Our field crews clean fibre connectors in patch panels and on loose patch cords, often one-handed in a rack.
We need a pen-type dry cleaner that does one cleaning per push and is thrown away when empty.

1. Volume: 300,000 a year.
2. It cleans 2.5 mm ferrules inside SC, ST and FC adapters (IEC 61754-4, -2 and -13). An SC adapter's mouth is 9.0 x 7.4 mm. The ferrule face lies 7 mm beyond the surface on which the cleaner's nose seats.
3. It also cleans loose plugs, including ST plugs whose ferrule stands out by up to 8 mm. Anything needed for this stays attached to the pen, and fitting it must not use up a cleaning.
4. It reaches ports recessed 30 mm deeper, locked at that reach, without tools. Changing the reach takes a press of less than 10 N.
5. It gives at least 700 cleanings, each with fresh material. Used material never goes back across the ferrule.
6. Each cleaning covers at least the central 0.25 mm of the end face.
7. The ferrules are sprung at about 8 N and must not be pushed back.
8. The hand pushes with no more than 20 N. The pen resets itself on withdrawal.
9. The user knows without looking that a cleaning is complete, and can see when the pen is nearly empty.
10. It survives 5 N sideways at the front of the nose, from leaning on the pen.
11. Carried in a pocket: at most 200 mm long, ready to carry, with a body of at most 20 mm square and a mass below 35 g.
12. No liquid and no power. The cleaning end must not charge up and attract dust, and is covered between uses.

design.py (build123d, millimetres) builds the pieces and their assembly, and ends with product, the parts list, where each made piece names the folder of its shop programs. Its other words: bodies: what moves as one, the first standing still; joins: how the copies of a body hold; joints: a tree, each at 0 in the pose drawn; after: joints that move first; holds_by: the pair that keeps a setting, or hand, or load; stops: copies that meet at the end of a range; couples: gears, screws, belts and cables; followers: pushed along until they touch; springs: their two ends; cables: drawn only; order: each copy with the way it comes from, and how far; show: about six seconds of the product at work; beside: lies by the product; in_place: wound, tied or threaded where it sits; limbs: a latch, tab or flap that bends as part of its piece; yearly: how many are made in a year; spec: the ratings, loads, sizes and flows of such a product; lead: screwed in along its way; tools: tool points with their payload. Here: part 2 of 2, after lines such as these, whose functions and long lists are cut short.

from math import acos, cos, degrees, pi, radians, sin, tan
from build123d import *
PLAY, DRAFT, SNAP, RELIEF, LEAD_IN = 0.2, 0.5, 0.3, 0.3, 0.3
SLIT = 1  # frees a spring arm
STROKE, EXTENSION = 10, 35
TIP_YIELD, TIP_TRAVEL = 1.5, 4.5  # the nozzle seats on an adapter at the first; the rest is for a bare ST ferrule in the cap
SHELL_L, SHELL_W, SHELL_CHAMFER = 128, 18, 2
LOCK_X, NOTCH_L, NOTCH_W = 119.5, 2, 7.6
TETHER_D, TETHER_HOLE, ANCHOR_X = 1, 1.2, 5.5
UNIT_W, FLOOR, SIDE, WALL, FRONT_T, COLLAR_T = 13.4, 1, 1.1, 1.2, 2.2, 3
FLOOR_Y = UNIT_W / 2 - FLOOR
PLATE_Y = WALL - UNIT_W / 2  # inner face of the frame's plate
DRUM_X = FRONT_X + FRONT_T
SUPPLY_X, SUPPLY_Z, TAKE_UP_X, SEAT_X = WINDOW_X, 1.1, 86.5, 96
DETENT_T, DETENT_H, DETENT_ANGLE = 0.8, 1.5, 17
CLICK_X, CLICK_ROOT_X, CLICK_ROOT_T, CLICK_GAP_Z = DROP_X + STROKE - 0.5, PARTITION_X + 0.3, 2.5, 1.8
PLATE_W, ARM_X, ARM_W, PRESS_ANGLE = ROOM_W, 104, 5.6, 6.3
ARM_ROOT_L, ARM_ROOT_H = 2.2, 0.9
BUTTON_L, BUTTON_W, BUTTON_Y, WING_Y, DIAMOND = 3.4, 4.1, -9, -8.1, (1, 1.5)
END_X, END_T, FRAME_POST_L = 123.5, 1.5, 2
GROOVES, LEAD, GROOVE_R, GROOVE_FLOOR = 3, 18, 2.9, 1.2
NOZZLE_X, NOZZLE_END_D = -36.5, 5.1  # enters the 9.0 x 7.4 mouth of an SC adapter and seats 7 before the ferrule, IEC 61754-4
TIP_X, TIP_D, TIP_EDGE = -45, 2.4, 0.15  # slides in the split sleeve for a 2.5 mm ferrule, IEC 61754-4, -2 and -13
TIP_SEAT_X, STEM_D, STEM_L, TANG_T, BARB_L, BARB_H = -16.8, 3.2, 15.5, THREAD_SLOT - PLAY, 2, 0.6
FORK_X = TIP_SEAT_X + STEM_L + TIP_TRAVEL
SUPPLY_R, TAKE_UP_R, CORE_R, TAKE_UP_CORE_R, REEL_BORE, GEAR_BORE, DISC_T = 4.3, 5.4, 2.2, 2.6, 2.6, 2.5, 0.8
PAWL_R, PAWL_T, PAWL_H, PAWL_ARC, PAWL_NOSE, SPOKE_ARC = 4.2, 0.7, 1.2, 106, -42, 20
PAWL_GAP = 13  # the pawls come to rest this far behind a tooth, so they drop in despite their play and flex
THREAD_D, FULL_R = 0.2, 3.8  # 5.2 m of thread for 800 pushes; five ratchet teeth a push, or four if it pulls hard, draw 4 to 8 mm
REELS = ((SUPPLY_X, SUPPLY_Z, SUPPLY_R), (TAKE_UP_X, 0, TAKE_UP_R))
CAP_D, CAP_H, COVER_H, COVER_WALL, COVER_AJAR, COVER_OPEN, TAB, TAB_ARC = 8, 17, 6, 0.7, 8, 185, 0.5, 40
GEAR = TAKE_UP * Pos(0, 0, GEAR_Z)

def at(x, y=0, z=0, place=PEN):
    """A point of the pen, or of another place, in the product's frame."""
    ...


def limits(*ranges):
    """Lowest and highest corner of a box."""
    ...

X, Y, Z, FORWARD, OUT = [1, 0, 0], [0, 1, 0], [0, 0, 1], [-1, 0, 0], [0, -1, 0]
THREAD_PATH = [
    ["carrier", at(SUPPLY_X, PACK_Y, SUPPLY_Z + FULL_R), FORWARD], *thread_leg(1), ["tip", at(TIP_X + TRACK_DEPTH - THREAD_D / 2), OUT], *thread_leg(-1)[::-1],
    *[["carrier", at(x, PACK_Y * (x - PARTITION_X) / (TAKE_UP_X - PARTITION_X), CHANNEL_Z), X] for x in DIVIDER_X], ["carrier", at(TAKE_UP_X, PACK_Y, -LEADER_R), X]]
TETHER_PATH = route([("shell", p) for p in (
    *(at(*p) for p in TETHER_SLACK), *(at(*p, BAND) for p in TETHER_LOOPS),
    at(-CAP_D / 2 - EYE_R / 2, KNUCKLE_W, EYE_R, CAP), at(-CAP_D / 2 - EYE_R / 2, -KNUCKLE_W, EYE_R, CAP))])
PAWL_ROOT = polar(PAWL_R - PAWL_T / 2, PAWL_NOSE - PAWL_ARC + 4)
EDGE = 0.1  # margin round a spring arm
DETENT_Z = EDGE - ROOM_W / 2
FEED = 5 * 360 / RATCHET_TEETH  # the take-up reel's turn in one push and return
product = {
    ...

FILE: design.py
    "limbs": [
        {"name": "button", "of": "Frame-1", "box": limits((ARM_X, LOCK_X + BUTTON_L / 2 + EDGE), (-SHELL_W, PLATE_Y + ARM_ROOT_H + EDGE), (EDGE - NOTCH_W / 2, NOTCH_W / 2 - EDGE)),
         "at": at(ARM_X, PLATE_Y + (ARM_ROOT_H - WALL) / 2), "axis": Z, "range": [0, PRESS_ANGLE]},
        {"name": "click", "of": "Frame-1", "box": limits((CLICK_ROOT_X, CLICK_X + EDGE), (-UNIT_W, 0), (PLATE_W / 2 - CLICK_ROOT_T - EDGE, PLATE_W)),
         "at": at(CLICK_ROOT_X, PLATE_Y - WALL / 2, (PLATE_W - CLICK_ROOT_T) / 2), "axis": Y, "range": [0, 6]},
        *[{"name": name, "of": "Carrier-1", "box": limits((x + r - SLIT, x + r + SLIT + EDGE), (FLOOR_Y - DETENT_H - EDGE, FLOOR_Y + EDGE), (DETENT_Z, z + CORE_R)),
           "at": at(x + r + (PLAY + DETENT_T) / 2, FLOOR_Y - DETENT_H / 2, DETENT_Z), "axis": Y, "range": [0, 3.5]}
          for name, (x, z, r) in zip(("drag", "back-stop"), REELS)],
        *[{"name": name, "of": "Drive gear-1", "box": limits((s * PAWL_ROOT[0], s * TAKE_UP_R), (-s * TAKE_UP_R, -s * (CORE_R + EDGE / 10)), (-EDGE, PAWL_H + EDGE)),
           "at": at(s * PAWL_ROOT[0], s * PAWL_ROOT[1], PAWL_H / 2, GEAR), "axis": OUT, "range": [0, 5.5]}
          for name, s in (("lower pawl", 1), ("upper pawl", -1))],
    ],
    "followers": [{"joint": limb, "between": [limb, copy], "toward": -1} for limb, copy in (
        ("click", "Carrier-1"), ("drag", "Supply reel-1"), ("back-stop", "Take-up reel-1"), ("lower pawl", "Take-up reel-1"), ("upper pawl", "Take-up reel-1"))],
    "springs": [
        {"copy": "Return spring-1", "from": ["carrier", at(SEAT_X)], "to": ["frame", at(END_X)]},
        {"copy": "Tip spring-1", "from": ["tip", at(TIP_SEAT_X)], "to": ["shaft", at(FORK_X)]},
    ],
    "cables": [
        {"d": THREAD_D, "finish": "white", "through": THREAD_PATH},
        {"d": TETHER_D, "finish": "clear", "through": TETHER_PATH},
    ],
    "order": [
        {"put": ["Carrier-1"]},
        {"group": "full reel", "steps": [{"put": ["Supply reel-1"]}, {"put": ["Fresh thread-1"], "in_place": "wound"}]},
        {"put": ["@full reel"], "from": OUT, "travel": 15},
        {"put": ["Take-up reel-1"], "from": OUT, "travel": 15},
        {"put": ["Drive gear-1"], "from": OUT, "travel": 10},
        {"group": "head", "steps": [
            {"put": ["Frame-1"]},
            {"put": ["Rotary shaft-1"], "from": FORWARD, "travel": 20, "lead": LEAD, "at": at(DRUM_X)},
            {"put": ["Tip spring-1"], "from": FORWARD, "travel": 5},
            {"put": ["Tip-1"], "from": FORWARD, "travel": 30},
            {"put": ["Nozzle-1"], "from": FORWARD, "travel": 95}]},
        # the thread is looped through shaft and tip, laid behind the wall and wound on while the carrier lies open
        {"put": ["Used thread-1"], "in_place": "wound"},
        {"put": ["@head"], "from": OUT, "travel": 20},
        {"put": ["Return spring-1"], "from": Y, "travel": 15},
        # the tether is headed in the empty shell, and last of all bundled in the band and headed in the cap's eye
        {"group": "glazed shell", "steps": [{"put": ["Shell-1"]}, {"put": ["Indicator-1"], "from": Z, "travel": 5}]},
        {"put": ["@glazed shell"], "from": FORWARD, "travel": 175},
        {"put": ["Guide cap-1"], "from": Z, "travel": 10},
        {"put": ["Cap cover-1"], "from": Z, "travel": 10},
        {"put": ["Tether band-1"], "from": Z, "travel": 10},
    ],
    "beside": ["Guide cap-1", "Cap cover-1"],
    "show": [
        {"move": {"yield": TIP_YIELD, "flip": 160}, "seconds": 0.6},
        {"move": {"push": STROKE, "unwind": 72, "slip": -PAWL_GAP}, "seconds": 1},
        {"move": {"push": 0, "slip": FEED}, "seconds": 0.8},
        {"move": {"yield": 0, "button": PRESS_ANGLE}, "seconds": 0.4},
        {"move": {"extend": EXTENSION}, "seconds": 1.2},
        {"move": {"button": 0, "flip": -COVER_AJAR}, "seconds": 0.6},
        {"move": {"yield": TIP_YIELD}, "seconds": 0.3},
        {"move": {"push": STROKE, "unwind": 144, "slip": FEED - PAWL_GAP}, "seconds": 0.8},
        {"move": {"push": 0, "yield": 0, "slip": 2 * FEED}, "seconds": 0.6},
    ],
    "spec": {
        "size": [SHELL_L - TIP_X, None, None], "grams": 27, "watts": 0,
        "mates": [["Tip-1", "2.5 mm ferrule sleeve, IEC 61754-4"], ["Nozzle-1", "SC adapter mouth, IEC 61754-4"]],
        "swap": {"pull": X, "grip": "Shell-1", "tools": False},
        "work": [{"drive": "push", "by": "hand", "out": "wipe", "travel": 180}],
        "loads": [{"on": "Nozzle-1", "newtons": 15, "way": X, "at": at(NOZZLE_X)},
                  *[{"on": "Nozzle-1", "newtons": 5, "way": way, "at": at(NOZZLE_X)} for way in (Y, OUT, Z)]],  # leaning on the pen in an adapter
    },
}
